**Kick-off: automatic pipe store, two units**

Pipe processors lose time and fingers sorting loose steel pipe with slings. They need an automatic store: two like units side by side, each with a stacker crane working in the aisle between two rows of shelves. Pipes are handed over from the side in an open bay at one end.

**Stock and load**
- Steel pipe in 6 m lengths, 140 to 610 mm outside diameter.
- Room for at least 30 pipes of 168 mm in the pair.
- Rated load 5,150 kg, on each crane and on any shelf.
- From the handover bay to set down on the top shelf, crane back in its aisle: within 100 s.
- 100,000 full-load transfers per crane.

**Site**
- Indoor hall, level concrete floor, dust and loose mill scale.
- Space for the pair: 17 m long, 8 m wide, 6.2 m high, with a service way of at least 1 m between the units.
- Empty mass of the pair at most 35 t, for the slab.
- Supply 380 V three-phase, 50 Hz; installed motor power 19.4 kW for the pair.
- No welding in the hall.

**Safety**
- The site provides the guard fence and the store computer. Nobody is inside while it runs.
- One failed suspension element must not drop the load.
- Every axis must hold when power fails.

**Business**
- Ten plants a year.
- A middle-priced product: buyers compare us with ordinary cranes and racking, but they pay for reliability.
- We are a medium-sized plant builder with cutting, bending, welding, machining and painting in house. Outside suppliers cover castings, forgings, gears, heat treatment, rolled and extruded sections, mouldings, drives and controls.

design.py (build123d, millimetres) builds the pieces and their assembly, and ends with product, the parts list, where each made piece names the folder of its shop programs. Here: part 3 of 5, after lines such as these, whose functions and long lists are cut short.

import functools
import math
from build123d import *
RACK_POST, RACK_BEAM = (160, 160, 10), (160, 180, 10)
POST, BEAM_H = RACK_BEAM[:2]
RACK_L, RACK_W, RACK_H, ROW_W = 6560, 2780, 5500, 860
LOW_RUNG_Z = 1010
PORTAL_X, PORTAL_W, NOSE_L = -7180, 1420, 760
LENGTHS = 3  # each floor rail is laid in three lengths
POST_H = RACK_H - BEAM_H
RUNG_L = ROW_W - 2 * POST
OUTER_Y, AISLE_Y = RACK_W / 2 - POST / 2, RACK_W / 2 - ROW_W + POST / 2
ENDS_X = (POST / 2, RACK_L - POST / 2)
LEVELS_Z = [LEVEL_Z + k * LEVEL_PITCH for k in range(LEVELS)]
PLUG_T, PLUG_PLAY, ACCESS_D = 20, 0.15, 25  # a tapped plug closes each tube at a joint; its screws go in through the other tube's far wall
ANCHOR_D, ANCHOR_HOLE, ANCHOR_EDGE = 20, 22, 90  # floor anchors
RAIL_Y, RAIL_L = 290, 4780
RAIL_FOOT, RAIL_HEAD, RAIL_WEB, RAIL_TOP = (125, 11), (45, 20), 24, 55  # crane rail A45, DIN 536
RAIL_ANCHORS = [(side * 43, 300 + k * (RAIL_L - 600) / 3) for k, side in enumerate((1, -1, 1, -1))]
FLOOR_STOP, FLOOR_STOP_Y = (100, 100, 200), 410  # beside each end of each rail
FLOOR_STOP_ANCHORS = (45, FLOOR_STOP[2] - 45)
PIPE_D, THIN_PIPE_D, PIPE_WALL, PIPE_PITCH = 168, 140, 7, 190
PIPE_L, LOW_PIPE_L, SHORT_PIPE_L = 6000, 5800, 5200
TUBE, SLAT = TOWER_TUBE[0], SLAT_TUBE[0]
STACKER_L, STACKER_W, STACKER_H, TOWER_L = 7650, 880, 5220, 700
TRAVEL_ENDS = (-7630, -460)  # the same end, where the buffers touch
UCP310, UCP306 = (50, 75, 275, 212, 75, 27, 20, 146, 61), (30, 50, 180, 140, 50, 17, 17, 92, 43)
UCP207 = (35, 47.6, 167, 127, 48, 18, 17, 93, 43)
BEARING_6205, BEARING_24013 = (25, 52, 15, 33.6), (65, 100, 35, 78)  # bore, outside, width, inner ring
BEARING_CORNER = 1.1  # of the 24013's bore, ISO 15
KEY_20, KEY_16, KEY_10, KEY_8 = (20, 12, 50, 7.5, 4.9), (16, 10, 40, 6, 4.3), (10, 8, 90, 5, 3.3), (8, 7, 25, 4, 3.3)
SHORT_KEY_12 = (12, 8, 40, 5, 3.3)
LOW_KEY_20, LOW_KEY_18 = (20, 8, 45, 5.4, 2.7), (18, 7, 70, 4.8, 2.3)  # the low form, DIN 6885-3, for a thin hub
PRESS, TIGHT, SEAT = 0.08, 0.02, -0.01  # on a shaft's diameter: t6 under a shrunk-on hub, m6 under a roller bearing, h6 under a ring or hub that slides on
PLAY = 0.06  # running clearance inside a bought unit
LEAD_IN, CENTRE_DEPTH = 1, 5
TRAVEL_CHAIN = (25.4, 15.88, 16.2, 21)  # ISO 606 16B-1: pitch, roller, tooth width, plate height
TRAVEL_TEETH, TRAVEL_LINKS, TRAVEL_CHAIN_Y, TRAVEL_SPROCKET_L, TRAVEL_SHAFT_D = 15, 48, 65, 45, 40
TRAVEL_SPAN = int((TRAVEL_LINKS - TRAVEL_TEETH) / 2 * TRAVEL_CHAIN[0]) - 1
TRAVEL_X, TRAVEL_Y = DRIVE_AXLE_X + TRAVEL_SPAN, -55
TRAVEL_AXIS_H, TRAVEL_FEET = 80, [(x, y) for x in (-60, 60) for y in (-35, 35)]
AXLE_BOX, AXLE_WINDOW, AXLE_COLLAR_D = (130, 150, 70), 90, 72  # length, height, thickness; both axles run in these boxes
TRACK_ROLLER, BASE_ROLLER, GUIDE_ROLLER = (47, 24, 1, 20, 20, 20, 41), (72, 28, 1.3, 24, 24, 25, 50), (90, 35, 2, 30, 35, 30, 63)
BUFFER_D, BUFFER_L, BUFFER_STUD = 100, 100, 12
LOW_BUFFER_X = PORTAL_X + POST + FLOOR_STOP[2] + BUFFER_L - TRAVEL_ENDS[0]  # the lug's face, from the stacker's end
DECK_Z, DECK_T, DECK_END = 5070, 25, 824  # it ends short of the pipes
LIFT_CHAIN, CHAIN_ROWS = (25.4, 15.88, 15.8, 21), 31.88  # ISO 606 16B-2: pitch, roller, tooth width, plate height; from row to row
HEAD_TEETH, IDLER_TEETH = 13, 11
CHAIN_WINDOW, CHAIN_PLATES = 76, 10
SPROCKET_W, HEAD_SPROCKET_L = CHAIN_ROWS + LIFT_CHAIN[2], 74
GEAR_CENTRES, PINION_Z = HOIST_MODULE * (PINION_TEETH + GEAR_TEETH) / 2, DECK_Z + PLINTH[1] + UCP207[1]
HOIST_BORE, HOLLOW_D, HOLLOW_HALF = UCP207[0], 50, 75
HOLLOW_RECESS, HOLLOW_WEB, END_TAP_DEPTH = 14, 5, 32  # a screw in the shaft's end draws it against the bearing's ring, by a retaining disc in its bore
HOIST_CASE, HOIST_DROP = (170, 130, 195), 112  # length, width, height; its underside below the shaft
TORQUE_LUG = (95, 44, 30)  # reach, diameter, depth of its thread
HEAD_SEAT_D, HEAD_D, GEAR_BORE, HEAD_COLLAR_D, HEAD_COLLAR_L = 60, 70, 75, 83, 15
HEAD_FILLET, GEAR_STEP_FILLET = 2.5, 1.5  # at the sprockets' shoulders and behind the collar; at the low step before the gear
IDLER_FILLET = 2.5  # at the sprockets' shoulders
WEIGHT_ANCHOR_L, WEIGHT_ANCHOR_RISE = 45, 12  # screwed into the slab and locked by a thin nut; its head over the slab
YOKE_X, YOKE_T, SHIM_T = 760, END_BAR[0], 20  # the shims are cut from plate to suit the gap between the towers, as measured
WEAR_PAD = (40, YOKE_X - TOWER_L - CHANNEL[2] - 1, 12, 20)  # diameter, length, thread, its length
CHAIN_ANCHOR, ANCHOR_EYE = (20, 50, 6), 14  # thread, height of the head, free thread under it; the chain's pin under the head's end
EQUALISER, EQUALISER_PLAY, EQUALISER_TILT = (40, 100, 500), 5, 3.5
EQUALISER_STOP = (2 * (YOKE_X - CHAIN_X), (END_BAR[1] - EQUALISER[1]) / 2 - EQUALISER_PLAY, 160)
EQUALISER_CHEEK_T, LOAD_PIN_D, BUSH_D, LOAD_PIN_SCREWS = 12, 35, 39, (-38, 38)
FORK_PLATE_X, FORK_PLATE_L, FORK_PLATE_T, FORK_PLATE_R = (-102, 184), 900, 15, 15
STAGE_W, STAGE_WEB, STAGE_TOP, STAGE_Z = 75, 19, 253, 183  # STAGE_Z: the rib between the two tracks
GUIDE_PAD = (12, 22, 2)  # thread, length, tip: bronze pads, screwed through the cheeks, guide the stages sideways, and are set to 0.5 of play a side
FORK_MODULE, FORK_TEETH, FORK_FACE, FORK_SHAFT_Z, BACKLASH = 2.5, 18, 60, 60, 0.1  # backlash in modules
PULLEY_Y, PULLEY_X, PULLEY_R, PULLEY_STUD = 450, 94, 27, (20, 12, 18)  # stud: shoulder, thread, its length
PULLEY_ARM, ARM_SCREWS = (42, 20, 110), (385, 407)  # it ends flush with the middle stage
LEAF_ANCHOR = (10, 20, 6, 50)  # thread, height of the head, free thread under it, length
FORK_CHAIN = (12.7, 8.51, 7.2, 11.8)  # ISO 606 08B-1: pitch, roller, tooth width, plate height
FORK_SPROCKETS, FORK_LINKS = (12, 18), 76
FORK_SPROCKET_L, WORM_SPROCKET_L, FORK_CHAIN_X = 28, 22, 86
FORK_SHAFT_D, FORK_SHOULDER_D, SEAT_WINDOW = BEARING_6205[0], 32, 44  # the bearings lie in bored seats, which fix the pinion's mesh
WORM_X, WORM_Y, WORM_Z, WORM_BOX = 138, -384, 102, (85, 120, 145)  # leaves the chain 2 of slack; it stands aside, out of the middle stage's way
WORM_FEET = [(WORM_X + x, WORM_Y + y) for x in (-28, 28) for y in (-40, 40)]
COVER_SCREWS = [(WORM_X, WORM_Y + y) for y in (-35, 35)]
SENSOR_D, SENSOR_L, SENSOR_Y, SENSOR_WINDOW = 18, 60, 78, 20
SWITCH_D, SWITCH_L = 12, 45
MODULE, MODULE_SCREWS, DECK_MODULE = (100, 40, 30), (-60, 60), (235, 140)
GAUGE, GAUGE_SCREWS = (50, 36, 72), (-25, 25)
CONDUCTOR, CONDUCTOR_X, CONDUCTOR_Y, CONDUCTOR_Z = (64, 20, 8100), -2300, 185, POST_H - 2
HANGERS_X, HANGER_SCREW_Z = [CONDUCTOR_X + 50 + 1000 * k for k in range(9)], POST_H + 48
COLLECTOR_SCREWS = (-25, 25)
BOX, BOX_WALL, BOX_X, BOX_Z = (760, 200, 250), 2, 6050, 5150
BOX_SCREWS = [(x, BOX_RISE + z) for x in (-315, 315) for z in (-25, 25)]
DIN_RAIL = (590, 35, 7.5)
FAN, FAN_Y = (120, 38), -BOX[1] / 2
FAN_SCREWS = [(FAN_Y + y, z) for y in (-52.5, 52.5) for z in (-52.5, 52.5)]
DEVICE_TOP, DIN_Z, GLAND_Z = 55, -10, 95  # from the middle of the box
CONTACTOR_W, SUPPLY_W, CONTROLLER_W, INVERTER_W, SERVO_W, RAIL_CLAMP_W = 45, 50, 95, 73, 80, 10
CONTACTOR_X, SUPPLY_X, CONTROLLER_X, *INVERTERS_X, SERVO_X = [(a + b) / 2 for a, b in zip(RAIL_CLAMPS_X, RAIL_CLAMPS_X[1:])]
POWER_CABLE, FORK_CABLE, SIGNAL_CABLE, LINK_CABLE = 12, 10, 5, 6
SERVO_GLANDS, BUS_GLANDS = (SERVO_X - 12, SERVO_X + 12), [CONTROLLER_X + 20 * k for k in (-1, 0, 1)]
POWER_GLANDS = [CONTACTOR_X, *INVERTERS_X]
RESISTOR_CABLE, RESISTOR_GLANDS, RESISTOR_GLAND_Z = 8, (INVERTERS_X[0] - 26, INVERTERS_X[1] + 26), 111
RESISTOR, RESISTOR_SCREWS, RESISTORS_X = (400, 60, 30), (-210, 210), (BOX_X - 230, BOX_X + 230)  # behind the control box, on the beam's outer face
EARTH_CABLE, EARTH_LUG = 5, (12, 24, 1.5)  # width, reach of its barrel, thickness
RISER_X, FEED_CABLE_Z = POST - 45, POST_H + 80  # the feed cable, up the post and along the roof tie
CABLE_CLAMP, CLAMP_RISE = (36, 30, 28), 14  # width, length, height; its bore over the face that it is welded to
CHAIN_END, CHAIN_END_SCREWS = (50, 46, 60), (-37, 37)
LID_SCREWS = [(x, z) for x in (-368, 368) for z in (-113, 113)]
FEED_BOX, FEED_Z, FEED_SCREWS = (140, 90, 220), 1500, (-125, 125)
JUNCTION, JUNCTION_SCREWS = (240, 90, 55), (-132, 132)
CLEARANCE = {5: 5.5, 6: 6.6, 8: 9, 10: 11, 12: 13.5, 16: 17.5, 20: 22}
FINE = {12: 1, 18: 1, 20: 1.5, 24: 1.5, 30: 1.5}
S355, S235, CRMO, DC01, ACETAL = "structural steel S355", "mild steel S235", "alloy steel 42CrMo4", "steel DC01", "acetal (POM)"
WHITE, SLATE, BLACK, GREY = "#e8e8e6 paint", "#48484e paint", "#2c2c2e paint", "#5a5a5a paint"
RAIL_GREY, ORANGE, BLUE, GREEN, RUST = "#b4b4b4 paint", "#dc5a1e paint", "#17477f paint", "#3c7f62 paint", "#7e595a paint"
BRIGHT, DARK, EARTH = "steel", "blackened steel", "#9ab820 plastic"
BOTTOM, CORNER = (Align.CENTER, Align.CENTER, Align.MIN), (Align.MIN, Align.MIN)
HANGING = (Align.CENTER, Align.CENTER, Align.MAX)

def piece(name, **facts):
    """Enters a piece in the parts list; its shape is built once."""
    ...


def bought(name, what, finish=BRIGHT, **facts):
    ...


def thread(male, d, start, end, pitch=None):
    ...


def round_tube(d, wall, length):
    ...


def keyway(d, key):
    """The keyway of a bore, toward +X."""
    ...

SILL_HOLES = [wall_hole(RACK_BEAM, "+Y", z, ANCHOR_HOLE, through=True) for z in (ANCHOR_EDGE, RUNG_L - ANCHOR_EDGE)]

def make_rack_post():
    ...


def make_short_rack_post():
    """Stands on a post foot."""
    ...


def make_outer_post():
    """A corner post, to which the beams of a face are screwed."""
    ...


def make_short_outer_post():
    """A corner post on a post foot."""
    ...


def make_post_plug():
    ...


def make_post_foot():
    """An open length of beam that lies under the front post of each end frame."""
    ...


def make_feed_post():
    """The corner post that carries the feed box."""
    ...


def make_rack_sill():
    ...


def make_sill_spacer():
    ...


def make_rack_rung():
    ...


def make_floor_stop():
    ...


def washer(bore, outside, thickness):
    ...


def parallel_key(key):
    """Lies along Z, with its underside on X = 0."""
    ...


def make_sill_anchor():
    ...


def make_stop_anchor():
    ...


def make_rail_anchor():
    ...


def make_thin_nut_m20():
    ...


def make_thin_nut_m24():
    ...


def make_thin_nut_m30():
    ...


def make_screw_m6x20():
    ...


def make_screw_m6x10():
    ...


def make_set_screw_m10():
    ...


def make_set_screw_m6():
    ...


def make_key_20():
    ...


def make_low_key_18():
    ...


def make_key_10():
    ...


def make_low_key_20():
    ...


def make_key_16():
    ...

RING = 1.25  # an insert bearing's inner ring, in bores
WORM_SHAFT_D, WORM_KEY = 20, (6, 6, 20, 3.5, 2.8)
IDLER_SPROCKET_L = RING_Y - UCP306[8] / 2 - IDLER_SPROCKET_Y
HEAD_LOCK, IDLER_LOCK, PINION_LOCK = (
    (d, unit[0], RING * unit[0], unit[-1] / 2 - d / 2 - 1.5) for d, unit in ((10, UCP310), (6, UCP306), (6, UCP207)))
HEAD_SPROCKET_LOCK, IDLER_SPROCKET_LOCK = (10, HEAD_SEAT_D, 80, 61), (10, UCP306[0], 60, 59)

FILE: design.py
AXLE_SPROCKET_LOCK, MOTOR_SPROCKET_LOCK = (10, AXLE_COLLAR_D, 96, 33), (10, TRAVEL_SHAFT_D, 92, 33)
WORM_SPROCKET_LOCK, FORK_SPROCKET_LOCK = (6, WORM_SHAFT_D, 35, 15), (6, FORK_SHAFT_D, 52, 20)


def lock_threads(lock):
    d, bore, outside, z = lock
    return [thread(False, d, (0, outside / 2, z), (0, bore / 2, z))]


def lock_hole(lock):
    """The set screw's hole, toward +Y."""
    d, _, outside, z = lock
    with BuildPart() as p:
        with Locations(Plane((0, 0, z), z_dir=(0, 1, 0))):
            Cylinder(d / 2, outside, align=BOTTOM)
    return p.part


def pillow_block(unit):
    """Housing with outer ring and seals; shaft along Z, foot toward -Y."""
    bore, height, length, spacing, width, foot, hole, outer, _ = unit
    with BuildPart() as p:
        with BuildSketch():
            Circle(outer / 2)
            with Locations((0, -height)):
                Trapezoid(spacing - 2.2 * hole, height, 88, align=(Align.CENTER, Align.MIN))
        extrude(amount=0.32 * width, both=True)
        with BuildSketch(Plane.XZ.offset(height)):
            RectangleRounded(length, width, width / 4)
            with GridLocations(spacing, 0, 2, 1):
                Circle(hole / 2, mode=Mode.SUBTRACT)
        extrude(amount=-foot)
        Cylinder((RING * bore + PLAY) / 2, width, mode=Mode.SUBTRACT)
    return p.part


def inner_ring(lock, width):
    _, bore, outside, _ = lock
    with BuildPart() as p:
        Cylinder(outside / 2, width)
        Cylinder(bore / 2, width, mode=Mode.SUBTRACT)
        add(lock_hole(lock), mode=Mode.SUBTRACT)
    return p.part


@bought("Head block", "pillow block ball bearing UCP310 with set screws", GREEN, material="cast iron", grams=7200)
def make_head_block():
    return pillow_block(UCP310)


@bought("Head block ring", "pillow block ball bearing UCP310 with set screws", material="bearing steel 100Cr6", grams=550, threads=lock_threads(HEAD_LOCK))
def make_head_block_ring():
    return inner_ring(HEAD_LOCK, UCP310[8])


@bought("Idler block", "pillow block ball bearing UCP306 with set screws", GREEN, material="cast iron", grams=2050)
def make_idler_block():
    return pillow_block(UCP306)


@bought("Idler block ring", "pillow block ball bearing UCP306 with set screws", material="bearing steel 100Cr6", grams=150, threads=lock_threads(IDLER_LOCK))
def make_idler_block_ring():
    return inner_ring(IDLER_LOCK, UCP306[8])


@bought("Pinion block", "pillow block ball bearing UCP207 with set screws", GREEN, material="cast iron", grams=1400)
def make_pinion_block():
    return pillow_block(UCP207)


@bought("Pinion block ring", "pillow block ball bearing UCP207 with set screws", material="bearing steel 100Cr6", grams=190, threads=lock_threads(PINION_LOCK))
def make_pinion_block_ring():
    return inner_ring(PINION_LOCK, UCP207[8])


AXLE_BEARING = "sealed spherical roller bearing 24013-2RS, 65 x 100 x 35, 173 kN static"


@bought("Axle bearing", AXLE_BEARING, material="bearing steel 100Cr6", grams=600)
def make_axle_bearing():
    _, outside, width, ring = BEARING_24013
    with BuildPart() as p:
        Cylinder(outside / 2, width, align=BOTTOM)
        with Locations((0, 0, width / 2)):
            Sphere((math.hypot(ring, width) + PLAY) / 2, mode=Mode.SUBTRACT)
    return p.part


@bought("Axle bearing ring", AXLE_BEARING, material="bearing steel 100Cr6", grams=350)
def make_axle_bearing_ring():
    """Inner ring and rollers, which fill the outer ring's spherical raceway."""
    bore, outside, width, ring = BEARING_24013
    with BuildPart() as p:
        add(washer(bore, outside, width))
        with Locations((0, 0, width / 2)):
            Sphere(math.hypot(ring, width) / 2, mode=Mode.INTERSECT)
        fillet(p.edges().filter_by(GeomType.CIRCLE).group_by(SortBy.RADIUS)[0], BEARING_CORNER)
    return p.part


@piece("Pinion bearing", bought="BEARING 6205")
def make_pinion_bearing():
    _, outside, width, ring = BEARING_6205
    return washer(ring + PLAY, outside, width)


@piece("Pinion bearing ring", bought="BEARING 6205")
def make_pinion_bearing_ring():
    bore, _, width, ring = BEARING_6205
    return washer(bore, ring, width)


@bought("Equaliser bush", "wrapped dry bearing bush 35 x 39 x 40", "bronze", material="phosphor bronze", grams=75)
def make_equaliser_bush():
    return washer(LOAD_PIN_D, BUSH_D, EQUALISER[0])


def stud_roller(roller):
    """Sealed roller on a stud, which points to -Z: a plain shank for a fitted hole, then the nut's thread, with a socket in its end."""
    d, width, collar, stud, shank, plain, length = roller
    with BuildPart() as p:
        with BuildSketch(Plane.XZ):
            step = [(stud / 2, -plain), (shank / 2, -plain)] if shank > stud else []
            Polygon((0, -length), (stud / 2, -length), *step, (shank / 2, 0), (0.75 * shank, 0), (0.75 * shank, collar), (d / 2, collar),
                    (d / 2, collar + width - LEAD_IN), (d / 2 - LEAD_IN, collar + width), (0, collar + width), align=None)
        revolve(axis=Axis.Z)
        with BuildSketch(Plane.XY.offset(-length)):
            RegularPolygon(stud / 4, 6, major_radius=False)
        extrude(amount=stud / 3, mode=Mode.SUBTRACT)
    return p.part


def stud_thread(roller):
    *_, stud, _, plain, length = roller
    return [thread(True, stud, (0, 0, -plain), (0, 0, -length), FINE[stud])]


@bought("Track roller", "sealed cam follower bearing NUKR 47, stud M20 x 1.5, 34 kN static", material="bearing steel 100Cr6", grams=380, threads=stud_thread(TRACK_ROLLER))
def make_track_roller():
    return stud_roller(TRACK_ROLLER)


@bought("Base roller", "sealed cam follower bearing NUKR 72, stud M24 x 1.5, 65 kN static", material="bearing steel 100Cr6", grams=1020, threads=stud_thread(BASE_ROLLER))
def make_base_roller():
    return stud_roller(BASE_ROLLER)


@bought("Guide roller", "sealed cam follower bearing NUKRE 90 with eccentric collar 35, stud M30 x 1.5, 117 kN static", material="bearing steel 100Cr6", grams=2000,
        threads=stud_thread(GUIDE_ROLLER))
def make_guide_roller():
    """Its collar sets it by 1.5 either way, and is drawn concentric"""
    return stud_roller(GUIDE_ROLLER)


def stud_pad(d, length, stud, stud_l, edge):
    """A round pad on Z = 0, with its stud toward -Z."""
    with BuildPart() as p:
        Cylinder(d / 2, length, align=BOTTOM)
        fillet(p.edges().sort_by(Axis.Z)[-1], edge)
        Cylinder(stud / 2, stud_l, align=HANGING)
    return p.part


@bought("Wear pad", "polyamide thrust pad 40 x 44, stud M12", "black plastic", material="PA6", grams=85, threads=[thread(True, WEAR_PAD[2], (0, 0, 0), (0, 0, -WEAR_PAD[3]))])
def make_wear_pad():
    return stud_pad(*WEAR_PAD, edge=3)


@bought("Guide pad", "bronze thrust screw M12 x 1 x 22 with hexagon socket and locking patch", "bronze", material="phosphor bronze", grams=19,
        threads=[thread(True, GUIDE_PAD[0], (0, 0, 0), (0, 0, GUIDE_PAD[2] - GUIDE_PAD[1]), FINE[GUIDE_PAD[0]])])
def make_guide_pad():
    """Its tip stands on Z = 0, with a lead-in for the stage's end."""
    d, length, tip = GUIDE_PAD
    with BuildPart() as p:
        Cone(d / 2, d / 2 - tip, tip, align=BOTTOM)
        Cylinder(d / 2, length - tip, align=HANGING)
        with BuildSketch(Plane.XY.offset(tip - length)):
            RegularPolygon(d / 4, 6, major_radius=False)
        extrude(amount=0.4 * d, mode=Mode.SUBTRACT)
    return p.part


def pitch_radius(chain, teeth):
    return chain[0] / 2 / math.sin(math.pi / teeth)


def locked_sprocket(chain, teeth, lock, key, length, rows=(0,)):
    """A toothed plate from Z = 0 for each row of the chain, and a hub with a set screw beyond them; a roller seat lies on +X."""
    (pitch, roller, width), (_, bore, hub, _) = chain[:3], lock
    r, step = pitch_radius(chain, teeth), 2 * math.pi / teeth
    with BuildPart() as p:
        with BuildSketch(*[Plane.XY.offset(z) for z in rows]):
            Circle(r + 0.24 * pitch)
            with PolarLocations(r, teeth):
                Circle(0.505 * roller, mode=Mode.SUBTRACT)
                Polygon((0, 0), (-0.29 * roller, -0.414 * roller), (pitch / 3, -0.7 * roller - 0.1 * pitch * step), (pitch / 3, 0.7 * roller + 0.1 * pitch * step),
                        (-0.29 * roller, 0.414 * roller), align=None, mode=Mode.SUBTRACT)
        extrude(amount=width)
        Cylinder(hub / 2, length, align=BOTTOM)
        Cylinder(bore / 2, length, align=BOTTOM, mode=Mode.SUBTRACT)
        if key:
            extrude(keyway(bore, key), amount=length, mode=Mode.SUBTRACT)
        add(lock_hole(lock), mode=Mode.SUBTRACT)
    return p.part


@bought("Head sprocket", "sprocket 16B-2, 13 teeth, hardened, chamfered bore 60 with shallow keyway and set screws", DARK, material="steel C45", grams=2150, threads=lock_threads(HEAD_SPROCKET_LOCK))
def make_head_sprocket():
    """The chamfer at its hub's end clears the shaft's fillet."""
    with BuildPart() as p:
        add(locked_sprocket(LIFT_CHAIN, HEAD_TEETH, HEAD_SPROCKET_LOCK, LOW_KEY_18, HEAD_SPROCKET_L, (0, CHAIN_ROWS)))
        with Locations((0, 0, HEAD_SPROCKET_L - HEAD_FILLET)):
            Cone(HEAD_SEAT_D / 2, HEAD_SEAT_D / 2 + HEAD_FILLET, HEAD_FILLET, align=BOTTOM, mode=Mode.SUBTRACT)
    return p.part


@bought("Idler sprocket", "sprocket 16B-2, 11 teeth, hardened, chamfered bore 30 with set screws", DARK, material="steel C45", grams=1900, threads=lock_threads(IDLER_SPROCKET_LOCK))
def make_idler_sprocket():
    """The chamfer at its toothed end clears the shaft's fillet."""
    with BuildPart() as p:
        add(locked_sprocket(LIFT_CHAIN, IDLER_TEETH, IDLER_SPROCKET_LOCK, None, IDLER_SPROCKET_L, (0, CHAIN_ROWS)))
        Cone(UCP306[0] / 2 + IDLER_FILLET, UCP306[0] / 2, IDLER_FILLET, align=BOTTOM, mode=Mode.SUBTRACT)
    return p.part


@bought("Axle sprocket", "sprocket 16B-1, 15 teeth, hub 96, bore 72 with shallow keyway and set screws", DARK, material="steel C45", grams=1600, threads=lock_threads(AXLE_SPROCKET_LOCK))
def make_axle_sprocket():
    return locked_sprocket(TRAVEL_CHAIN, TRAVEL_TEETH, AXLE_SPROCKET_LOCK, LOW_KEY_20, TRAVEL_SPROCKET_L)


@bought("Motor sprocket", "sprocket 16B-1, 15 teeth, bore 40 with keyway and set screws", DARK, material="steel C45", grams=2300, threads=lock_threads(MOTOR_SPROCKET_LOCK))
def make_motor_sprocket():
    return locked_sprocket(TRAVEL_CHAIN, TRAVEL_TEETH, MOTOR_SPROCKET_LOCK, SHORT_KEY_12, TRAVEL_SPROCKET_L)


@bought("Worm sprocket", "sprocket 08B-1, 12 teeth, bore 20 with keyway and set screws", DARK, material="steel C45", grams=150, threads=lock_threads(WORM_SPROCKET_LOCK))
def make_worm_sprocket():
    return locked_sprocket(FORK_CHAIN, FORK_SPROCKETS[0], WORM_SPROCKET_LOCK, WORM_KEY, WORM_SPROCKET_L)


@bought("Fork sprocket", "sprocket 08B-1, 18 teeth, bore 25 with keyway and set screws", DARK, material="steel C45", grams=440, threads=lock_threads(FORK_SPROCKET_LOCK))
def make_fork_sprocket():
    return locked_sprocket(FORK_CHAIN, FORK_SPROCKETS[1], FORK_SPROCKET_LOCK, KEY_8, FORK_SPROCKET_L)


def roller_chain(chain, sprockets, span):
    """The driven sprocket's axis is Z, and the driver lies toward -X. A band on the tips of the teeth, with the link plates at both sides"""
    small, large = (pitch_radius(chain, teeth) for teeth in sprockets)
    tip, plate, half, side_plates = 0.24 * chain[0], chain[3] / 2, chain[2] / 2 + 0.3, chain[0] / 4

    def loop(out):
        lean = math.asin((large - small) / span)
        ends = [[(x - (r + out) * math.sin(lean), side * (r + out) * math.cos(lean)) for side in (1, -1)] for x, r in ((0, large), (-span, small))]
        with BuildSketch() as outline:
            with BuildLine():
                ThreePointArc(ends[0][0], (large + out, 0), ends[0][1])
                ThreePointArc(ends[1][0], (-span - small - out, 0), ends[1][1])
                for a, b in zip(*ends):
                    Line(a, b)
            make_face()
        return outline.sketch

    with BuildPart() as p:
        extrude(loop(plate), amount=half + side_plates, both=True)
        extrude(loop(tip), amount=half, both=True, mode=Mode.SUBTRACT)
        extrude(loop(-plate), amount=half + side_plates, both=True, mode=Mode.SUBTRACT)
    return p.part


@bought("Fork drive chain", f"roller chain 08B-1, {FORK_LINKS} links", DARK, material="steel", grams=680)
def make_fork_drive_chain():
    return roller_chain(FORK_CHAIN, FORK_SPROCKETS, math.hypot(WORM_Y, WORM_Z - FORK_SHAFT_Z))


@bought("Travel chain", f"roller chain 16B-1, {TRAVEL_LINKS} links", DARK, material="steel", grams=3300)
def make_travel_chain():
    return roller_chain(TRAVEL_CHAIN, (TRAVEL_TEETH, TRAVEL_TEETH), TRAVEL_SPAN)


PLATFORM_ANCHOR_L = EQUALISER[1] + 70


def chain_anchor(length):
    d, head, _ = CHAIN_ANCHOR
    with BuildPart() as p:
        with BuildSketch(Plane.XZ):
            with Locations((0, head / 2)):
                RectangleRounded(34, head, 6)
            with Locations((0, head - ANCHOR_EYE)):
                Circle(5, mode=Mode.SUBTRACT)
        extrude(amount=CHAIN_WINDOW / 2 - 4, both=True)
        Cylinder(d / 2, length, align=HANGING)
    return p.part


@bought("Platform anchor", "chain anchor bolt M20 x 170 for 16B-2", "zinc steel", material=CRMO, grams=1250,
        threads=[thread(True, CHAIN_ANCHOR[0], (0, 0, 0), (0, 0, -PLATFORM_ANCHOR_L))])
def make_platform_anchor():
    return chain_anchor(PLATFORM_ANCHOR_L)


@bought("Weight anchor", "chain anchor bolt M20 x 1.5 x 45 for 16B-2", "zinc steel", material=CRMO, grams=940,
        threads=[thread(True, CHAIN_ANCHOR[0], (0, 0, 0), (0, 0, -WEIGHT_ANCHOR_L), FINE[CHAIN_ANCHOR[0]])])
def make_weight_anchor():
    return chain_anchor(WEIGHT_ANCHOR_L)


@bought("Leaf chain anchor", "anchor bolt M10 x 50 for leaf chain LL0822", "zinc steel", material=CRMO, grams=52,
        threads=[thread(True, LEAF_ANCHOR[0], (0, 0, 0), (0, 0, -LEAF_ANCHOR[3]))])
def make_leaf_chain_anchor():
    d, head, _, length = LEAF_ANCHOR
    with BuildPart() as p:
        Box(d + 2, d + 2, head, align=BOTTOM)
        Cylinder(d / 2, length, align=HANGING)
    return p.part


@bought("Chain pulley", "leaf chain pulley 46 with sealed bearing, on a stud 20 of class 10.9 with an M12 end", "zinc steel", material="steel", grams=330,
        threads=[thread(True, PULLEY_STUD[1], (0, 0, 0), (0, 0, -PULLEY_STUD[2]))])
def make_chain_pulley():
    shoulder, d, length = PULLEY_STUD
    middle, tread, flange = PULLEY_X - STAGE_W / 2 - PULLEY_ARM[0], PULLEY_R - 4, PULLEY_R + 3
    with BuildPart() as p:
        with BuildSketch(Plane.XZ):
            Polygon((0, -length), (d / 2, -length), (d / 2, 0), (shoulder / 2, 0), (shoulder / 2, middle - 9), (flange, middle - 9), (flange, middle - 6), (tread, middle - 6),
                    (tread, middle + 6), (flange, middle + 6), (flange, middle + 9), (0, middle + 9), align=None)
        revolve(axis=Axis.Z)
    return p.part


@bought("Floor rail", "crane rail A45 DIN 536, 4780 long, with four holes in its foot", RAIL_GREY, material="steel", grams=105600)
def make_floor_rail():
    """Lies along Z on its foot at Y = 0. The foot is drawn without its taper"""
    (foot, sole), (head, crown), web = RAIL_FOOT, RAIL_HEAD, RAIL_WEB / 2
    half = [(foot / 2, 0), (foot / 2, sole), (2 * web, sole), (web, sole + 4), (web, RAIL_TOP - crown - 4), (head / 2, RAIL_TOP - crown), (head / 2, RAIL_TOP)]
    with BuildPart() as p:
        with BuildSketch() as section:
            Polygon(*half, *[(-x, y) for x, y in reversed(half)], align=None)
            fillet(section.vertices().group_by(Axis.Y)[-1], 4)
        extrude(amount=RAIL_L)
        with BuildSketch(Plane.XZ):
            with Locations(RAIL_ANCHORS):
                Circle(ANCHOR_HOLE / 2)
        extrude(amount=-sole, mode=Mode.SUBTRACT)
    return p.part


@bought("Buffer", "cellular polyurethane crane buffer 100 x 100, 1.2 kJ, stud M12", "black rubber", material="TPU", grams=550,
        threads=[thread(True, BUFFER_STUD, (0, 0, 0), (0, 0, -20))])
def make_buffer():
    return stud_pad(BUFFER_D, BUFFER_L, BUFFER_STUD, 20, edge=10)


# ---------------------------------------------------------------- bought: gearmotors
HOIST_MOTOR = "shaft-mounted helical-bevel gearmotor size 47, ratio 80, 400 N m, hollow shaft 35, with 3 kW 4500 rpm synchronous motor 380 V 6.1 A, torque lug, spring brake and absolute encoder"
TRAVEL_MOTOR = "foot-mounted helical-bevel geared motor 2.2 kW 380 V 4.9 A, 1450 rpm, ratio 24, 330 N m, with spring brake set to 10 N m and encoder"
FORK_MOTOR = "worm gearmotor size 50, ratio 60, 82 N m, with 750 W 3000 rpm servo motor 380 V 2.4 A, brake and absolute encoder"
HOIST_MOTOR_D, HOIST_MOTOR_L, HOIST_MOTOR_Z, HOIST_FLANGE, TRAVEL_MOTOR_D = 116, 265, 5, (140, 14), 150
TERMINAL_BOX, MOTOR_SOCKET = (80, 56, 66), (-250, 78, STACKER_H + POWER_CABLE / 2 + 1 - PINION_Z)  # the socket is in the box's rear face
TRAVEL_JOURNAL, WORM_JOURNAL, TRAVEL_HALF, FOOT_THREAD = 55, 34, 60, 38
TRAVEL_SOCKET = (TOWER_L + CLAMP_RISE - TRAVEL_X, 105, 400)
SERVO_FLANGE, SERVO_SOCKET = 70, (WORM_X, -105, WORM_Z - 50)  # the socket is in the motor's rear face, on the worm's axis
WORM_SEAT = WORM_X - FORK_CHAIN_X - FORK_CHAIN[2] / 2


def brake_motor(d, length):
    """Adapter, finned stator and the cowl over brake, encoder and fan, along Z."""
    r, cowl = d / 2, length - 120
    with BuildPart() as p:
        with BuildSketch(Plane.XZ):
            Polygon((0, 0), (50, 0), (50, 15), (r, 30), (r, 45), (r - 11, 45), (r - 11, cowl), (r, cowl), (r, length - 18), (r - 18, length), (0, length), align=None)
        revolve(axis=Axis.Z)
        with BuildSketch(Plane.XY.offset(45)):
            with PolarLocations(r - 7, 16, start_angle=11.25):
                Rectangle(12, 5)
        extrude(amount=cowl - 45)
    return p.part


@bought("Hoist gearmotor", HOIST_MOTOR, ORANGE, material="cast iron", grams=31000,
        threads=[thread(False, 16, (-TORQUE_LUG[0], 0, DECK_Z - PINION_Z), (-TORQUE_LUG[0], 0, DECK_Z - PINION_Z + TORQUE_LUG[2]))])
def make_hoist_gearmotor():
    """Output along Y; motor and torque lug toward -X, terminal box toward +Y. The lug's rubber bush is left out"""
    (length, w, h), (reach, lug_d, lug_thread), (x, y, z) = HOIST_CASE, TORQUE_LUG, MOTOR_SOCKET
    half, top, deck, rib = length / 2, h - HOIST_DROP, DECK_Z - PINION_Z, 16
    with BuildPart() as p:
        with BuildSketch(Plane.XZ) as side:
            Polygon((-half, -HOIST_DROP), (half - 40, -HOIST_DROP), (half - 10, -60), (half - 10, top), (-10, top), (-half, top - 18), align=None)
            fillet(side.vertices(), 14)
        extrude(amount=w / 2 - 14, both=True)
        with BuildSketch(Plane.XZ):
            Circle(HOLLOW_D + 2)
            for at in ((half - rib, top - rib / 2 + 2), (half - rib, -55)):
                with Locations(at):
                    RectangleRounded(2 * rib, rib + 4, 4)
        extrude(amount=w / 2 - 6, both=True)
        Cylinder(HOLLOW_D - 12, w, rotation=(90, 0, 0))
        with Locations(Plane((-half, 0, HOIST_MOTOR_Z), x_dir=(0, 0, 1), z_dir=(-1, 0, 0))):
            add(brake_motor(HOIST_MOTOR_D, HOIST_MOTOR_L))
            Cylinder(HOIST_FLANGE[0] / 2, HOIST_FLANGE[1])
        with BuildSketch(Plane.YZ.offset(x)):
            with Locations((y - 8, z - 5)):
                RectangleRounded(*TERMINAL_BOX[1:], 8)
        extrude(amount=TERMINAL_BOX[0])
        with Locations((-reach, 0, deck)):
            Cylinder(lug_d / 2, lug_thread + 18, align=BOTTOM)
            Cylinder(16 / 2, lug_thread, align=BOTTOM, mode=Mode.SUBTRACT)
        Cylinder((HOLLOW_D + PLAY) / 2, w, rotation=(90, 0, 0), mode=Mode.SUBTRACT)
    return p.part


@bought("Hoist output", HOIST_MOTOR, material="steel", grams=1100)
def make_hoist_output():
    """The hollow shaft, drawn in one with the retaining disc and circlip that come with it"""
    with BuildPart() as p:
        add(washer(HOIST_BORE, HOLLOW_D, 2 * HOLLOW_HALF))
        extrude(keyway(HOIST_BORE, KEY_10), amount=2 * HOLLOW_HALF, mode=Mode.SUBTRACT)
        with Locations((0, 0, HOLLOW_RECESS)):
            add(washer(CLEARANCE[12], HOLLOW_D - 2, HOLLOW_WEB))
    return p.part


def output_shaft(journal, half, seat, d, length, key):
    """A gearbox's shaft along Z: in its case, then a collar, then the keyed end, which a hub slides on to."""
    with BuildPart() as p:
        with Locations((0, 0, -half)):
            Cylinder(journal / 2, half + seat, align=BOTTOM)
        with Locations((0, 0, seat)):
            Cylinder((d + SEAT) / 2, length, align=BOTTOM)
        with Locations((d / 2 - key[3], 0, seat + length / 2)):
            add(parallel_key(key))
    return p.part


@bought("Travel gearmotor", TRAVEL_MOTOR, ORANGE, material="cast iron", grams=46000,
        threads=[thread(False, 16, (x, y, -TRAVEL_AXIS_H), (x, y, FOOT_THREAD - TRAVEL_AXIS_H)) for x, y in TRAVEL_FEET])
def make_travel_gearmotor():
    """Stands upright between two slats, on a foot with four tapped holes; output along +Y."""
    x, y, z = TRAVEL_SOCKET
    with BuildPart() as p:
        with BuildSketch(Plane.XZ):
            Polygon((-85, -TRAVEL_AXIS_H), (85, -TRAVEL_AXIS_H), (85, 130), (55, 210), (-55, 210), (-85, 130), align=None)
        extrude(amount=TRAVEL_HALF - 8, both=True)
        Cylinder(68, 2 * TRAVEL_HALF, rotation=(90, 0, 0))
        with Locations((0, 0, 210)):
            add(brake_motor(TRAVEL_MOTOR_D, 370))
        with Locations((0, y - 25, z)):
            Box(2 * x + 34, 50, 90)
        with Locations([(*at, -TRAVEL_AXIS_H) for at in TRAVEL_FEET]):
            Cylinder(16 / 2, FOOT_THREAD, align=BOTTOM, mode=Mode.SUBTRACT)
        Cylinder((TRAVEL_JOURNAL + PLAY) / 2, 2 * TRAVEL_HALF, rotation=(90, 0, 0), mode=Mode.SUBTRACT)
    return p.part


TRAVEL_END = TRAVEL_CHAIN_Y + TRAVEL_CHAIN[2] / 2 - TRAVEL_Y


@bought("Travel output", TRAVEL_MOTOR, material="steel", grams=3100)
def make_travel_output():
    return output_shaft(TRAVEL_JOURNAL, TRAVEL_HALF, TRAVEL_END - TRAVEL_SPROCKET_L, TRAVEL_SHAFT_D, TRAVEL_SPROCKET_L, SHORT_KEY_12)


WORM_TOP = FORK_PLATE_T + WORM_BOX[2]


@bought("Fork gearmotor", FORK_MOTOR, BLUE, material="aluminium A380", grams=6400, threads=[
    *(thread(False, 8, (x, y, FORK_PLATE_T), (x, y, FORK_PLATE_T + 20)) for x, y in WORM_FEET),
    *(thread(False, 8, (x, y, WORM_TOP), (x, y, WORM_TOP - 14)) for x, y in COVER_SCREWS)])
def make_fork_gearmotor():
    """Drawn as it lies on the fork: output along X, the worm under it and the servo motor toward +Y."""
    w, length, h = WORM_BOX
    x, y, z = SERVO_SOCKET
    with BuildPart() as p:
        with BuildSketch(Plane.YZ.offset(WORM_X)):
            with Locations((WORM_Y, FORK_PLATE_T + h / 2)):
                RectangleRounded(length, h, 8)
        extrude(amount=w / 2, both=True)
        with BuildSketch(Plane.XZ.offset(-WORM_Y - length / 2)):
            with Locations((x, z)):
                RectangleRounded(SERVO_FLANGE, SERVO_FLANGE, 12)
        extrude(amount=WORM_Y + length / 2 - y)
        with Locations((WORM_X, WORM_Y, WORM_Z)):
            Cylinder((WORM_JOURNAL + PLAY) / 2, w, rotation=(0, 90, 0), mode=Mode.SUBTRACT)
        with Locations([(x, y, FORK_PLATE_T) for x, y in WORM_FEET]):
            Cylinder(8 / 2, 20, align=BOTTOM, mode=Mode.SUBTRACT)
        with Locations([(x, y, WORM_TOP) for x, y in COVER_SCREWS]):
            Cylinder(8 / 2, 14, align=HANGING, mode=Mode.SUBTRACT)
    return p.part


@bought("Fork output", FORK_MOTOR, material="steel", grams=900)
def make_fork_output():
    return output_shaft(WORM_JOURNAL, WORM_BOX[0] / 2, WORM_SEAT, WORM_SHAFT_D, WORM_SPROCKET_L, WORM_KEY)


# ---------------------------------------------------------------- bought: electrics
EAR = 10  # thickness of a bought unit's fixing ears
CONDUCTOR_POLES, POLE_W, POLE_DEPTH = (-21, -7, 7, 21), 6, 10  # 8 of insulation from pole to pole
CONDUCTOR_GROOVE = (3, 6, 10)  # in each side, for the hangers: depth, and its edges from the top
COLLECTOR_SOCKET = (70, 26, 62)


def eared_box(size, screws):
    """A box on Z = 0, with an ear for a screw at each end along X."""
    with BuildPart() as p:
        with BuildSketch():
            RectangleRounded(size[0], size[1], 5)
        extrude(amount=size[2])
        with BuildSketch():
            RectangleRounded(2 * max(screws) + 16, 24, 5)
            with Locations([(x, 0) for x in screws]):
                Circle(CLEARANCE[6] / 2, mode=Mode.SUBTRACT)
        extrude(amount=EAR)
    return p.part


@bought("Feed box", "isolator enclosure 380 V with 25 A fuses, supply socket, earth terminal, mains contactor and emergency stop button", "light grey plastic", material="PC V0", grams=2400)
def make_feed_box():
    w, depth, h = FEED_BOX
    with BuildPart() as p:
        add(eared_box((h, w, depth), FEED_SCREWS))
        with Locations((55, 0, depth)):
            Cylinder(11, 18, align=BOTTOM)
            with Locations((0, 0, 18)):
                Cylinder(20, 12, align=BOTTOM)
        with Locations((-40, 0, depth)):
            Cylinder(30, 8, align=BOTTOM)
            Box(56, 12, 28, align=BOTTOM)
        with Locations((-h / 2, 42, depth / 2)):
            Cylinder(22, 60, rotation=(0, 90, 0))
    return p.part


@bought("Conductor bar", "insulated conductor bar, 3 phases and earth, 380 V 60 A", "dark grey plastic", material="copper", grams=16000)
def make_conductor_bar():
    """Along X, with its top on Z = 0. It is sold in lengths that plug together, and drawn as one"""
    (w, h, length), (depth, upper, lower) = CONDUCTOR, CONDUCTOR_GROOVE
    with BuildPart() as p:
        with BuildSketch(Plane.YZ):
            Rectangle(w, h, align=(Align.CENTER, Align.MAX))
            with Locations([(y, -h) for y in CONDUCTOR_POLES]):
                Rectangle(POLE_W, 2 * POLE_DEPTH, mode=Mode.SUBTRACT)
            with Locations((-w / 2, -(upper + lower) / 2), (w / 2, -(upper + lower) / 2)):
                Rectangle(2 * depth, lower - upper, mode=Mode.SUBTRACT)
        extrude(amount=length)
    return p.part


@bought("Bar hanger", "side-mounting hanger clamp for the conductor bar", "dark grey plastic", material="PA6-GF30 V0", grams=140)
def make_bar_hanger():
    """Drawn about the top of the bar; its ear lies against the side of the beam."""
    (depth, upper, lower), half, beam, screw = CONDUCTOR_GROOVE, CONDUCTOR[0] / 2, POST / 2 - CONDUCTOR_Y, HANGER_SCREW_Z - CONDUCTOR_Z
    jaw = [(half, 0), (half, -upper), (half - depth, -upper), (half - depth, -lower), (half + 6, -lower)]
    with BuildPart() as p:
        with BuildSketch(Plane.YZ):
            Polygon((beam, screw + 18), (beam, 0), (-half - 6, 0), *[(-y, z) for y, z in reversed(jaw)], *jaw, (half + 6, 12), (beam + EAR, 28), (beam + EAR, screw + 18), align=None)
        extrude(amount=15, both=True)
        with Locations((0, beam, screw)):
            Cylinder(CLEARANCE[6] / 2, 2 * EAR, rotation=(90, 0, 0), mode=Mode.SUBTRACT)
    return p.part

@bought("Collector", "sprung current collector, 4 poles, 380 V 40 A", "black plastic", material="copper", grams=1500)
def make_collector():
    """Its plate lies on X = 0 against a rung; Z from the rung's middle."""
    under = CONDUCTOR_Z - CONDUCTOR[1] - (STACKER_H - TUBE / 2)
    with BuildPart() as p:
        with BuildSketch(Plane.YZ):
            with Locations((0, 25)):
                Rectangle(70, 90)
            with Locations([(y, 0) for y in COLLECTOR_SCREWS]):
                Circle(CLEARANCE[6] / 2, mode=Mode.SUBTRACT)
        extrude(amount=EAR)
        with BuildSketch(Plane.XZ):
            Polygon((EAR, 40), (100, 40), (100, 84), (70, 84), (110, under - 6), (80, under - 6), (35, 84), (35, 70), (EAR, 70), align=None)
        extrude(amount=COLLECTOR_SOCKET[1], both=True)
        with Locations([(95, y, under - 6) for y in CONDUCTOR_POLES]):
            Box(30, POLE_W - 2, POLE_DEPTH + 6, align=BOTTOM)
    return p.part


ENCLOSURE = "louvred steel enclosure 760 x 250 x 200 with 35 mm DIN rail, earth stud and cable glands"
DIN_BARB = 0.5


@bought("Control box", ENCLOSURE, WHITE, material=DC01, grams=9500, threads=[
    thread(False, 5, (x, BOX_WALL - BOX[1], z), (x, BOX_WALL + 15 - BOX[1], z)) for x, z in LID_SCREWS])
def make_control_box():
    """Its back lies on Y = 0, and it opens toward -Y."""
    w, depth, h = BOX
    length, rail, stand = DIN_RAIL
    with BuildPart() as p:
        with BuildSketch(Plane.XZ):
            Rectangle(w, h)
        extrude(amount=depth - BOX_WALL)
        with BuildSketch(Plane.XZ.offset(BOX_WALL)):
            Rectangle(w - 2 * BOX_WALL, h - 2 * BOX_WALL)
        extrude(amount=depth, mode=Mode.SUBTRACT)
        with BuildSketch(Plane.XZ.offset(depth - BOX_WALL)):
            with Locations(LID_SCREWS):
                Rectangle(20, 20)
                Circle(5 / 2, mode=Mode.SUBTRACT)
        extrude(amount=-15)
        with Locations((0, -BOX_WALL, DIN_Z)):
            Box(length, stand, rail - 8, align=(Align.CENTER, Align.MAX, Align.CENTER))
            with Locations((0, 1 - stand, 0)):
                Box(length, 1, rail, align=(Align.CENTER, Align.MAX, Align.CENTER))
        glands = [(x, z, d) for places, z, d in (
            (POWER_GLANDS, GLAND_Z, POWER_CABLE), (SERVO_GLANDS, GLAND_Z, FORK_CABLE), (BUS_GLANDS, GLAND_Z, LINK_CABLE), (RESISTOR_GLANDS, RESISTOR_GLAND_Z, RESISTOR_CABLE))
            for x in places]
        with BuildSketch(Plane.XZ):
            for x, z, d in glands:
                with Locations((x, z)):
                    Circle(d / 2 + 5)
        extrude(amount=-14)
        with BuildSketch(Plane.XZ):
            for x, z, d in glands:
                with Locations((x, z)):
                    Circle(d / 2 + 0.5)
            with Locations(BOX_SCREWS):
                Circle(CLEARANCE[6] / 2)
        extrude(amount=15, both=True, mode=Mode.SUBTRACT)
        with BuildSketch(Plane.YZ):
            with Locations((FAN_Y, 0)):
                with GridLocations(0, 13, 1, 7):
                    SlotOverall(96, 8)
        extrude(amount=w / 2, both=True, mode=Mode.SUBTRACT)
        with BuildSketch(Plane.XY.offset(-h / 2)):  # air comes in under the drives
            with Locations((INVERTERS_X[1], -depth / 2)):
                with GridLocations(14, 0, 30, 1):
                    Rectangle(8, 150)
        extrude(amount=BOX_WALL, mode=Mode.SUBTRACT)
        with Locations([(w / 2, y, z) for y, z in FAN_SCREWS]):
            Cylinder(CLEARANCE[5] / 2, 2 * BOX_WALL, rotation=(0, 90, 0), mode=Mode.SUBTRACT)
    return p.part


@bought("Box fan", "axial fan 120 x 38, 24 V 12 W, 300 m3/h", "black plastic", material="PBT-GF30 V0", grams=280, threads=[
    thread(False, 5, (0, y, z), (-FAN[1], y, z)) for y, z in FAN_SCREWS])
def make_box_fan():
    """Its face lies on X = 0, against the inside of the box's end."""
    frame, depth = FAN
    with BuildPart() as p:
        with BuildSketch(Plane.YZ):
            with Locations((FAN_Y, 0)):
                RectangleRounded(frame, frame, 6)
                Circle(frame / 2 - 3, mode=Mode.SUBTRACT)
                Circle(frame / 5)
                with PolarLocations(frame / 3, 7):
                    Rectangle(frame / 3 - 3, 4)
            with Locations(FAN_SCREWS):
                Circle(5 / 2, mode=Mode.SUBTRACT)
        extrude(amount=-depth)
    return p.part


@bought("Control box lid", "gasketed lid for enclosure 760 x 250", WHITE, material=DC01, grams=2900)
def make_control_box_lid():
    with BuildPart() as p:
        with BuildSketch(Plane.XZ.offset(BOX[1] - BOX_WALL)):
            Rectangle(BOX[0], BOX[2])
            with Locations(LID_SCREWS):
                Circle(CLEARANCE[5] / 2, mode=Mode.SUBTRACT)
        extrude(amount=BOX_WALL)
    return p.part


def din_device(w, depth, h, fins=0, top=DEVICE_TOP):
    """A device as it lies in the control box, with its catch behind the flanges of an EN 60715 rail."""
    _, rail, stand = DIN_RAIL
    face = -BOX_WALL - stand
    with BuildPart() as p:
        with BuildSketch(Plane.YZ):
            with Locations((face + 3, top)):
                Rectangle(depth, h, align=(Align.MAX, Align.MAX))
            with Locations((face, DIN_Z)):
                Rectangle(1, rail, align=(Align.MIN, Align.CENTER), mode=Mode.SUBTRACT)
                Rectangle(3, rail - 2 * DIN_BARB, align=(Align.MIN, Align.CENTER), mode=Mode.SUBTRACT)
        extrude(amount=w / 2, both=True)
        with Locations((0, face + 3 - depth, top - h / 3)):
            Box(0.7 * w, 4, h / 3, mode=Mode.SUBTRACT)
        if fins:
            with BuildSketch(Plane.YZ):
                with Locations((face - depth / 3, top - h)):
                    with GridLocations(12, 0, fins, 1):
                        Rectangle(7, 50)
            extrude(amount=w / 2, both=True, mode=Mode.SUBTRACT)
    return p.part


@bought("Contactor", "safety contactor 380 V 25 A, coil 24 V, with input terminals", "dark grey plastic", material="PA6 V0", grams=600)
def make_contactor():
    return din_device(CONTACTOR_W, 110, 100)


@bought("Power supply", "DIN rail power supply 380 V to 24 V 10 A, with input fuses and current limit", "aluminium", material="aluminium 6063-T6", grams=900)
def make_power_supply():
    return din_device(SUPPLY_W, 115, 125)


@bought("Safety controller", "safety PLC 24 V with radio link, three safe bus ports, brake and contactor outputs", "yellow plastic", material="PC-ABS V0", grams=650)
def make_safety_controller():
    return din_device(CONTROLLER_W, 110, 120)


@bought("Inverter", "vector inverter for induction and synchronous motors 380 V 3 kW 7.3 A, 14 A peak, with heat sink and fan, motor overload trip, safe torque off, brake output and braking chopper", "dark grey plastic", material="PC-ABS V0", grams=1700)
def make_inverter():
    return din_device(INVERTER_W, 155, 170, fins=5)


@bought("Servo drive", "twin servo drive 380 V 2 x 3 A, 9 A peak, with safe torque off and brake outputs", "black plastic", material="PC-ABS V0", grams=2100)
def make_servo_drive():
    return din_device(SERVO_W, 160, 170, fins=5)


@bought("Rail clamp", "screw-down end clamp for 35 mm DIN rail", "light grey plastic", material="PA6 V0", grams=18)
def make_rail_clamp():
    return din_device(RAIL_CLAMP_W, 35, 50, top=DIN_Z + 25)


@bought("Braking resistor", "aluminium-housed braking resistor 150 ohm, 800 W continuous, with thermal cut-out", "aluminium", material="aluminium 6063-T6", grams=1400)
def make_braking_resistor():
    return eared_box(RESISTOR, RESISTOR_SCREWS)


@bought("Earth lug", "ring terminal M6 for 6 mm2, toothed", "tin", material="copper", grams=5)
def make_earth_lug():
    """Lies on Z = 0, its barrel toward +X."""
    w, reach, t = EARTH_LUG
    with BuildPart() as p:
        with BuildSketch():
            Circle(w / 2)
            Rectangle(reach, w / 2, align=(Align.MIN, Align.CENTER))
            Circle(CLEARANCE[6] / 2, mode=Mode.SUBTRACT)
        extrude(amount=t)
        with Locations((reach, 0, 0)):
            Box(reach / 2, w / 2, w / 2, align=(Align.MAX, Align.CENTER, Align.MIN))
    return p.part


@bought("Cable clamp", "weld-on steel cable clamp for a cable of 12", WHITE, material=S235, grams=200)
def make_cable_clamp():
    """Stands on Z = 0; the cable runs along Y. Its two halves and their screws are drawn as one"""
    with BuildPart() as p:
        Box(*CABLE_CLAMP, align=BOTTOM)
        with Locations((0, 0, CLAMP_RISE)):
            Cylinder(POWER_CABLE / 2 + 0.2, CABLE_CLAMP[1], rotation=(90, 0, 0), mode=Mode.SUBTRACT)
    return p.part


@bought("Junction box", "distribution box IP67 for two servo motors, with a safe bus module 24 V for nine sensors, keyed sockets and earth terminal", "light grey plastic", material="PA6 V0", grams=1100)
def make_junction_box():
    return eared_box(JUNCTION, JUNCTION_SCREWS)


@bought("Input module", "safe input module 24 V IP67 with six keyed M12 sockets, one of them for the bus", "dark grey plastic", material="PA6 V0", grams=220)
def make_input_module():
    return eared_box(MODULE, MODULE_SCREWS)


@bought("Chain end", "end bracket with strain relief for an energy chain 40 x 40", "black plastic", material="PA6-GF30", grams=120)
def make_chain_end():
    return eared_box(CHAIN_END, CHAIN_END_SCREWS)


@bought("Load pin", "load measuring pin 35, 50 kN, 24 V with two-channel output and lead", material="stainless steel 420", grams=1150)
def make_load_pin():
    """Its flange lies on Z = 0."""
    with BuildPart() as p:
        Cylinder(LOAD_PIN_D / 2 - 0.02, YOKE_T + EQUALISER_STOP[0] + EQUALISER_CHEEK_T + 2, align=HANGING)
        chamfer(p.edges().sort_by(Axis.Z)[0], LEAD_IN)
        with BuildSketch():
            RectangleRounded(2 * max(LOAD_PIN_SCREWS) + 20, 50, 10)
            with Locations([(x, 0) for x in LOAD_PIN_SCREWS]):
                Circle(CLEARANCE[6] / 2, mode=Mode.SUBTRACT)
        extrude(amount=EAR)
    return p.part


@bought("Distance gauge", "laser distance gauge 24 V, 20 m, with bracket and M12 plug", "light grey plastic", material="PC", grams=260)
def make_distance_gauge():
    """Its bracket lies on X = 0 against the inner face of the last rung; it looks back over that rung at the end stop."""
    with BuildPart() as p:
        with BuildSketch(Plane.YZ):
            RectangleRounded(70, 36, 5)
            with Locations([(y, 0) for y in GAUGE_SCREWS]):
                Circle(CLEARANCE[6] / 2, mode=Mode.SUBTRACT)
        extrude(amount=EAR)
        with Locations((0, 0, 16)):
            Box(*GAUGE, align=(Align.MIN, Align.CENTER, Align.MIN))
    return p.part


def barrel(d, length):
    """A threaded sensor whose face is at Z = 0."""
    with BuildPart() as p:
        Cylinder(d / 2, length, align=HANGING)
    return p.part


@bought("Photo sensor", "photoelectric sensor M18 x 1, 24 V, with M12 plug", "nickel", material="brass C360", grams=60,
        threads=[thread(True, SENSOR_D, (0, 0, 0), (0, 0, -SENSOR_L), FINE[SENSOR_D])])
def make_photo_sensor():
    return barrel(SENSOR_D, SENSOR_L)


@bought("Centre switch", "inductive proximity switch M12 x 1, 24 V, with plug", "nickel", material="brass C360", grams=30,
        threads=[thread(True, SWITCH_D, (0, 0, 0), (0, 0, -SWITCH_L), FINE[SWITCH_D])])
def make_centre_switch():
    return barrel(SWITCH_D, SWITCH_L)


@bought("Tilt switch", "inductive safety switch M12 x 1, 24 V, with moulded lead", "nickel", material="brass C360", grams=30,
        threads=[thread(True, SWITCH_D, (0, 0, 0), (0, 0, -SWITCH_L), FINE[SWITCH_D])])
def make_tilt_switch():
    return barrel(SWITCH_D, SWITCH_L)


# ---------------------------------------------------------------- the stock in store
def pipe(d, length):
    return round_tube(d, PIPE_WALL, length)


@bought("Pipe", "steel pipe 168 x 7 x 6000", RUST, material=S235, grams=167000, prop=True)
def make_pipe():
    return pipe(PIPE_D, PIPE_L)


@bought("Low pipe", "steel pipe 168 x 7 x 5800", RUST, material=S235, grams=161000, prop=True)
def make_low_pipe():
    return pipe(PIPE_D, LOW_PIPE_L)


@bought("Short pipe", "steel pipe 168 x 7 x 5200", RUST, material=S235, grams=145000, prop=True)
def make_short_pipe():
    return pipe(PIPE_D, SHORT_PIPE_L)


@bought("Thin pipe", "steel pipe 140 x 7 x 6000", RUST, material=S235, grams=138000, prop=True)
def make_thin_pipe():
    return pipe(THIN_PIPE_D, PIPE_L)


# ---------------------------------------------------------------- putting it together
UP, DOWN, RIGHT, LEFT, BACK, FRONT = (0, 0, 1), (0, 0, -1), (1, 0, 0), (-1, 0, 0), (0, 1, 0), (0, -1, 0)
SIDES, HANDS = (-1, 1), (Rot(0, 0, 0), Rot(0, 0, 180))  # the two hands of a thing are alike, turned about Z
STACKER_ENDS = (Pos(0, 0, 0), Pos(STACKER_L, 0, 0) * Rot(0, 0, 180))
placed, boxes = {}, {}
bodies, joins, joints, stops, couples, drives, tools, cables, mounted = {"ground": []}, [], [], [], [], [], [], [], []


def on_x(x, y, z):
    """Lays a piece's Z along +X, with its Y up."""
    return Plane((x, y, z), x_dir=BACK, z_dir=RIGHT).location


def on_y(x, y, z, turn=0):
    """Lays a piece's Z along +Y, with its Y up, and turns it about that axis."""
    return Plane((x, y, z), x_dir=LEFT, z_dir=BACK).location * Rot(0, 0, turn)


def facing(x, y, z, way):
    """Points a piece's Z that way: a screw's head, a roller's face."""
    return Plane((x, y, z), x_dir=BACK if way[0] else RIGHT, z_dir=way).location


def point(frame, x, y, z):
    return [round(v, 3) for v in (frame * Pos(x, y, z)).position]


def heading(frame, way):
    return [round(a - b, 4) for a, b in zip((frame * Pos(*way)).position, frame.position)]


@functools.cache
def corners(make):
    box = make().bounding_box()
    return [Vector(x, y, z) for x in (box.min.X, box.max.X) for y in (box.min.Y, box.max.Y) for z in (box.min.Z, box.max.Z)]


def meet(a, b):
    """Whether two copies lie against each other with a face."""
    shared = sorted(min(p[1], q[1]) - max(p[0], q[0]) for p, q in zip(boxes[a], boxes[b]))
    return shared[0] > -0.1 and shared[1] > 5


class Group:
    """Pieces that are put together in one place, in order. Places and ways are given in the group's frame."""

    def __init__(self, name, frame, body):
        self.name, self.frame, self.body, self.steps, self.members = name, frame, body, [], []

    def enter(self, make, spot, body):
        place = self.frame * spot
        placed.setdefault(make, []).append(place)
        name = f"{make.title}-{len(placed[make])}"
        ends = [tuple((place * Pos(corner)).position) for corner in corners(make)]
        boxes[name] = [(min(values), max(values)) for values in zip(*ends)]
        bodies.setdefault(body or self.body, []).append(name)
        return name

    def step(self, names, way, members):
        """A way is a direction, or a list of straight moves outward."""
        names, self.members = list(names), self.members + members
        if way == "wound":
            self.steps.append({"put": names, "in_place": way})
        elif isinstance(way, list):
            self.steps.append({"put": names, "path": [heading(self.frame, move) for move in way]})
        else:
            way = heading(self.frame, way)
            size = lambda copies: sum(abs(w) * (max(boxes[c][k][1] for c in copies) - min(boxes[c][k][0] for c in copies)) for k, w in enumerate(way))
            self.steps.append({"put": names, "from": way, "travel": round(max(size([c]) for c in members) if names == members else size(members)) + 60})

    def put(self, make, spots, way=UP, body=None, **joined):
        """Puts copies in one step; weld=[...], press=[...] and the like join each to those of them that it meets."""
        names = [self.enter(make, spot, body) for spot in (spots if isinstance(spots, list) else [spots])]
        self.step(names, way, names)
        joins.extend([name, other, kind] for kind, others in joined.items() for name in names for other in others if meet(name, other))
        return names

    def put_unit(self, fixed, moving, way):
        """Puts the two parts of a bought unit, each given as (piece, place, body)."""
        names = [self.enter(*fixed), self.enter(*moving)]
        self.step(names, way, names)
        return names

    def take(self, group, way):
        self.steps.append({"group": group.name, "steps": group.steps})
        self.step(["@" + group.name], way, group.members)

    def joint(self, name, kind, on, at, axis, **more):
        joints.append({"name": name, "type": kind, "on": on, "moves": name, "at": point(self.frame, *at), "axis": heading(self.frame, axis), **more})

    def route(self, body, d, *path):
        """Points and headings of a cable through these corners, bent at three and a quarter diameters."""
        path, through = [Vector(p) for p in path], []
        ways = [(b - a).normalized() for a, b in zip(path, path[1:])]
        marks = [(path[0], ways[0])]
        for corner, before, after in zip(path[1:], ways, ways[1:]):
            reach = 3.25 * d * math.tan(math.radians(before.get_angle(after)) / 2)
            marks += [(corner - before * reach, before), (corner + after * reach, after)]
        for at, way in [*marks, (path[-1], ways[-1])]:
            if not through or math.dist(through[-1][1], point(self.frame, *at)) > 0.5:
                through.append([body, point(self.frame, *at), heading(self.frame, way)])
        return through

    def cable(self, d, *path, finish="black rubber"):
        cables.append({"d": d, "finish": finish, "through": self.route(self.body, d, *path)})


def keys_in(group, frame, seats):
    """Lays the keys in a shaft that stands at frame."""
    makers = {KEY_20: make_key_20, LOW_KEY_20: make_low_key_20, LOW_KEY_18: make_low_key_18, KEY_16: make_key_16, KEY_10: make_key_10}
    for key, z, d in seats:
        group.put(makers[key], frame * Pos(d / 2 - key[3], 0, z), tuple(heading(frame, RIGHT)))


def ring_spot(x, y, z, screw):
    """An inner ring on a shaft along Y, with its set screw at the inner end, toward screw."""
    inward = Vector(0, -math.copysign(1, y), 0)
    return Plane((x, y, z), x_dir=Vector(screw).cross(inward), z_dir=inward).location


def put_lock(group, spot, lock, body=None):
    """The set screw of the ring or hub that stands at spot."""
    d, bore, _, z = lock
    group.put({10: make_set_screw_m10, 6: make_set_screw_m6}[d], spot * facing(0, (bore + SEAT) / 2 + d, z, BACK), tuple(heading(spot, BACK)), body)


def put_spacers(group, make, x, places, wall, sill):
    """Slides a spacer into each end of a sill, and tacks it there."""
    for y, side in zip(places, SIDES):
        group.put(make, Pos(x, y, wall), [(0, side * 2 * ANCHOR_EDGE, 0), (0, 0, 2 * BEAM_H)], weld=sill)


def put_earth(group, spot, way):
    """An earth lug under a screw of its own."""
    group.put(make_earth_lug, spot, way)
    group.put(make_screw_m6x10, spot * Pos(0, 0, EARTH_LUG[2]), way)


def put_module(group, spot):
    """An input module, screwed down from above."""
    group.put(make_input_module, spot)
    group.put(make_screw_m6x20, [spot * Pos(x, 0, EAR) for x in MODULE_SCREWS])


def put_rollers(group, make, spots, grip):
    """Cam followers in their fitted holes, each with a thin nut behind a wall of that thickness."""
    nut = {make_track_roller: make_thin_nut_m20, make_base_roller: make_thin_nut_m24, make_guide_roller: make_thin_nut_m30}[make]
    rollers = group.put(make, spots, tuple(heading(spots[0], UP)))
    group.put(nut, [spot * facing(0, 0, -grip, DOWN) for spot in spots], tuple(heading(spots[0], DOWN)))
    return rollers


def build_rails(site):
    """Floor rails and floor stops. Gives the rails."""
    rails = []
    for n in range(LENGTHS):
        x = PORTAL_X + POST + n * RAIL_L
        new = site.put(make_floor_rail, [on_x(x, side * RAIL_Y, 0) for side in SIDES])
        rails += new
        mounted.extend(new + site.put(make_rail_anchor, [Pos(x + along, side * RAIL_Y + across, RAIL_FOOT[1]) for side in SIDES for across, along in RAIL_ANCHORS]))
    places = [(x, side * FLOOR_STOP_Y) for x in (PORTAL_X + POST, TRAVEL_ENDS[1] + STACKER_L - LOW_BUFFER_X + BUFFER_L) for side in SIDES]
    mounted.extend(site.put(make_floor_stop, [on_x(x, y, FLOOR_STOP[1] / 2) for x, y in places]))
    mounted.extend(site.put(make_stop_anchor, [Pos(x + along, y, FLOOR_STOP[1]) for x, y in places for along in FLOOR_STOP_ANCHORS]))
    return rails


def build_end_frame(site, side, end):
    """Two posts joined by a sill and three rungs; end is 0 at the rack's front and 1 at its rear."""
    x, start = ENDS_X[end], side * (OUTER_Y + AISLE_Y) / 2 - RUNG_L / 2
    front, back = sorted((side * OUTER_Y, side * AISLE_Y))
    short, full = (make_short_outer_post, make_rack_post) if side < 0 else (make_short_rack_post, (make_feed_post, make_outer_post)[end])
    anchors = [start + hole["at"][2] for hole in SILL_HOLES]
    frame = Group(f"{site.name} {'near' if side < 0 else 'far'} row's {('front', 'rear')[end]} frame", site.frame, "ground")
    sill = frame.put(make_rack_sill, on_y(x, start, BEAM_H / 2))
    put_spacers(frame, make_sill_spacer, x, anchors, RACK_BEAM[2], sill)
    foot = frame.put(make_post_foot, on_x(x - POST / 2, front, BEAM_H / 2), weld=sill)
    post = frame.put(full, Pos(x, back, 0) * HANDS[end], weld=sill)
    posts = post + frame.put(short, Pos(x, front, BEAM_H) * HANDS[end], weld=foot)
    frame.put(make_rack_rung, [on_y(x, start, z - BEAM_H / 2) for z in (LOW_RUNG_Z, *LEVELS_Z[1:])], LEFT, weld=posts)
    frame.put(make_post_plug, [Pos(x, y, POST_H - PLUG_T) for y in (front, back)], weld=posts)
    if full is make_feed_post:
        frame.put(make_cable_clamp, [facing(RISER_X, RACK_W / 2, z, BACK) for z in (2000, 3500, 5000)], BACK, weld=post)
    site.take(frame, UP)
    mounted.extend(sill + foot + post + site.put(make_sill_anchor, [Pos(x, y, BEAM_H) for y in anchors]))
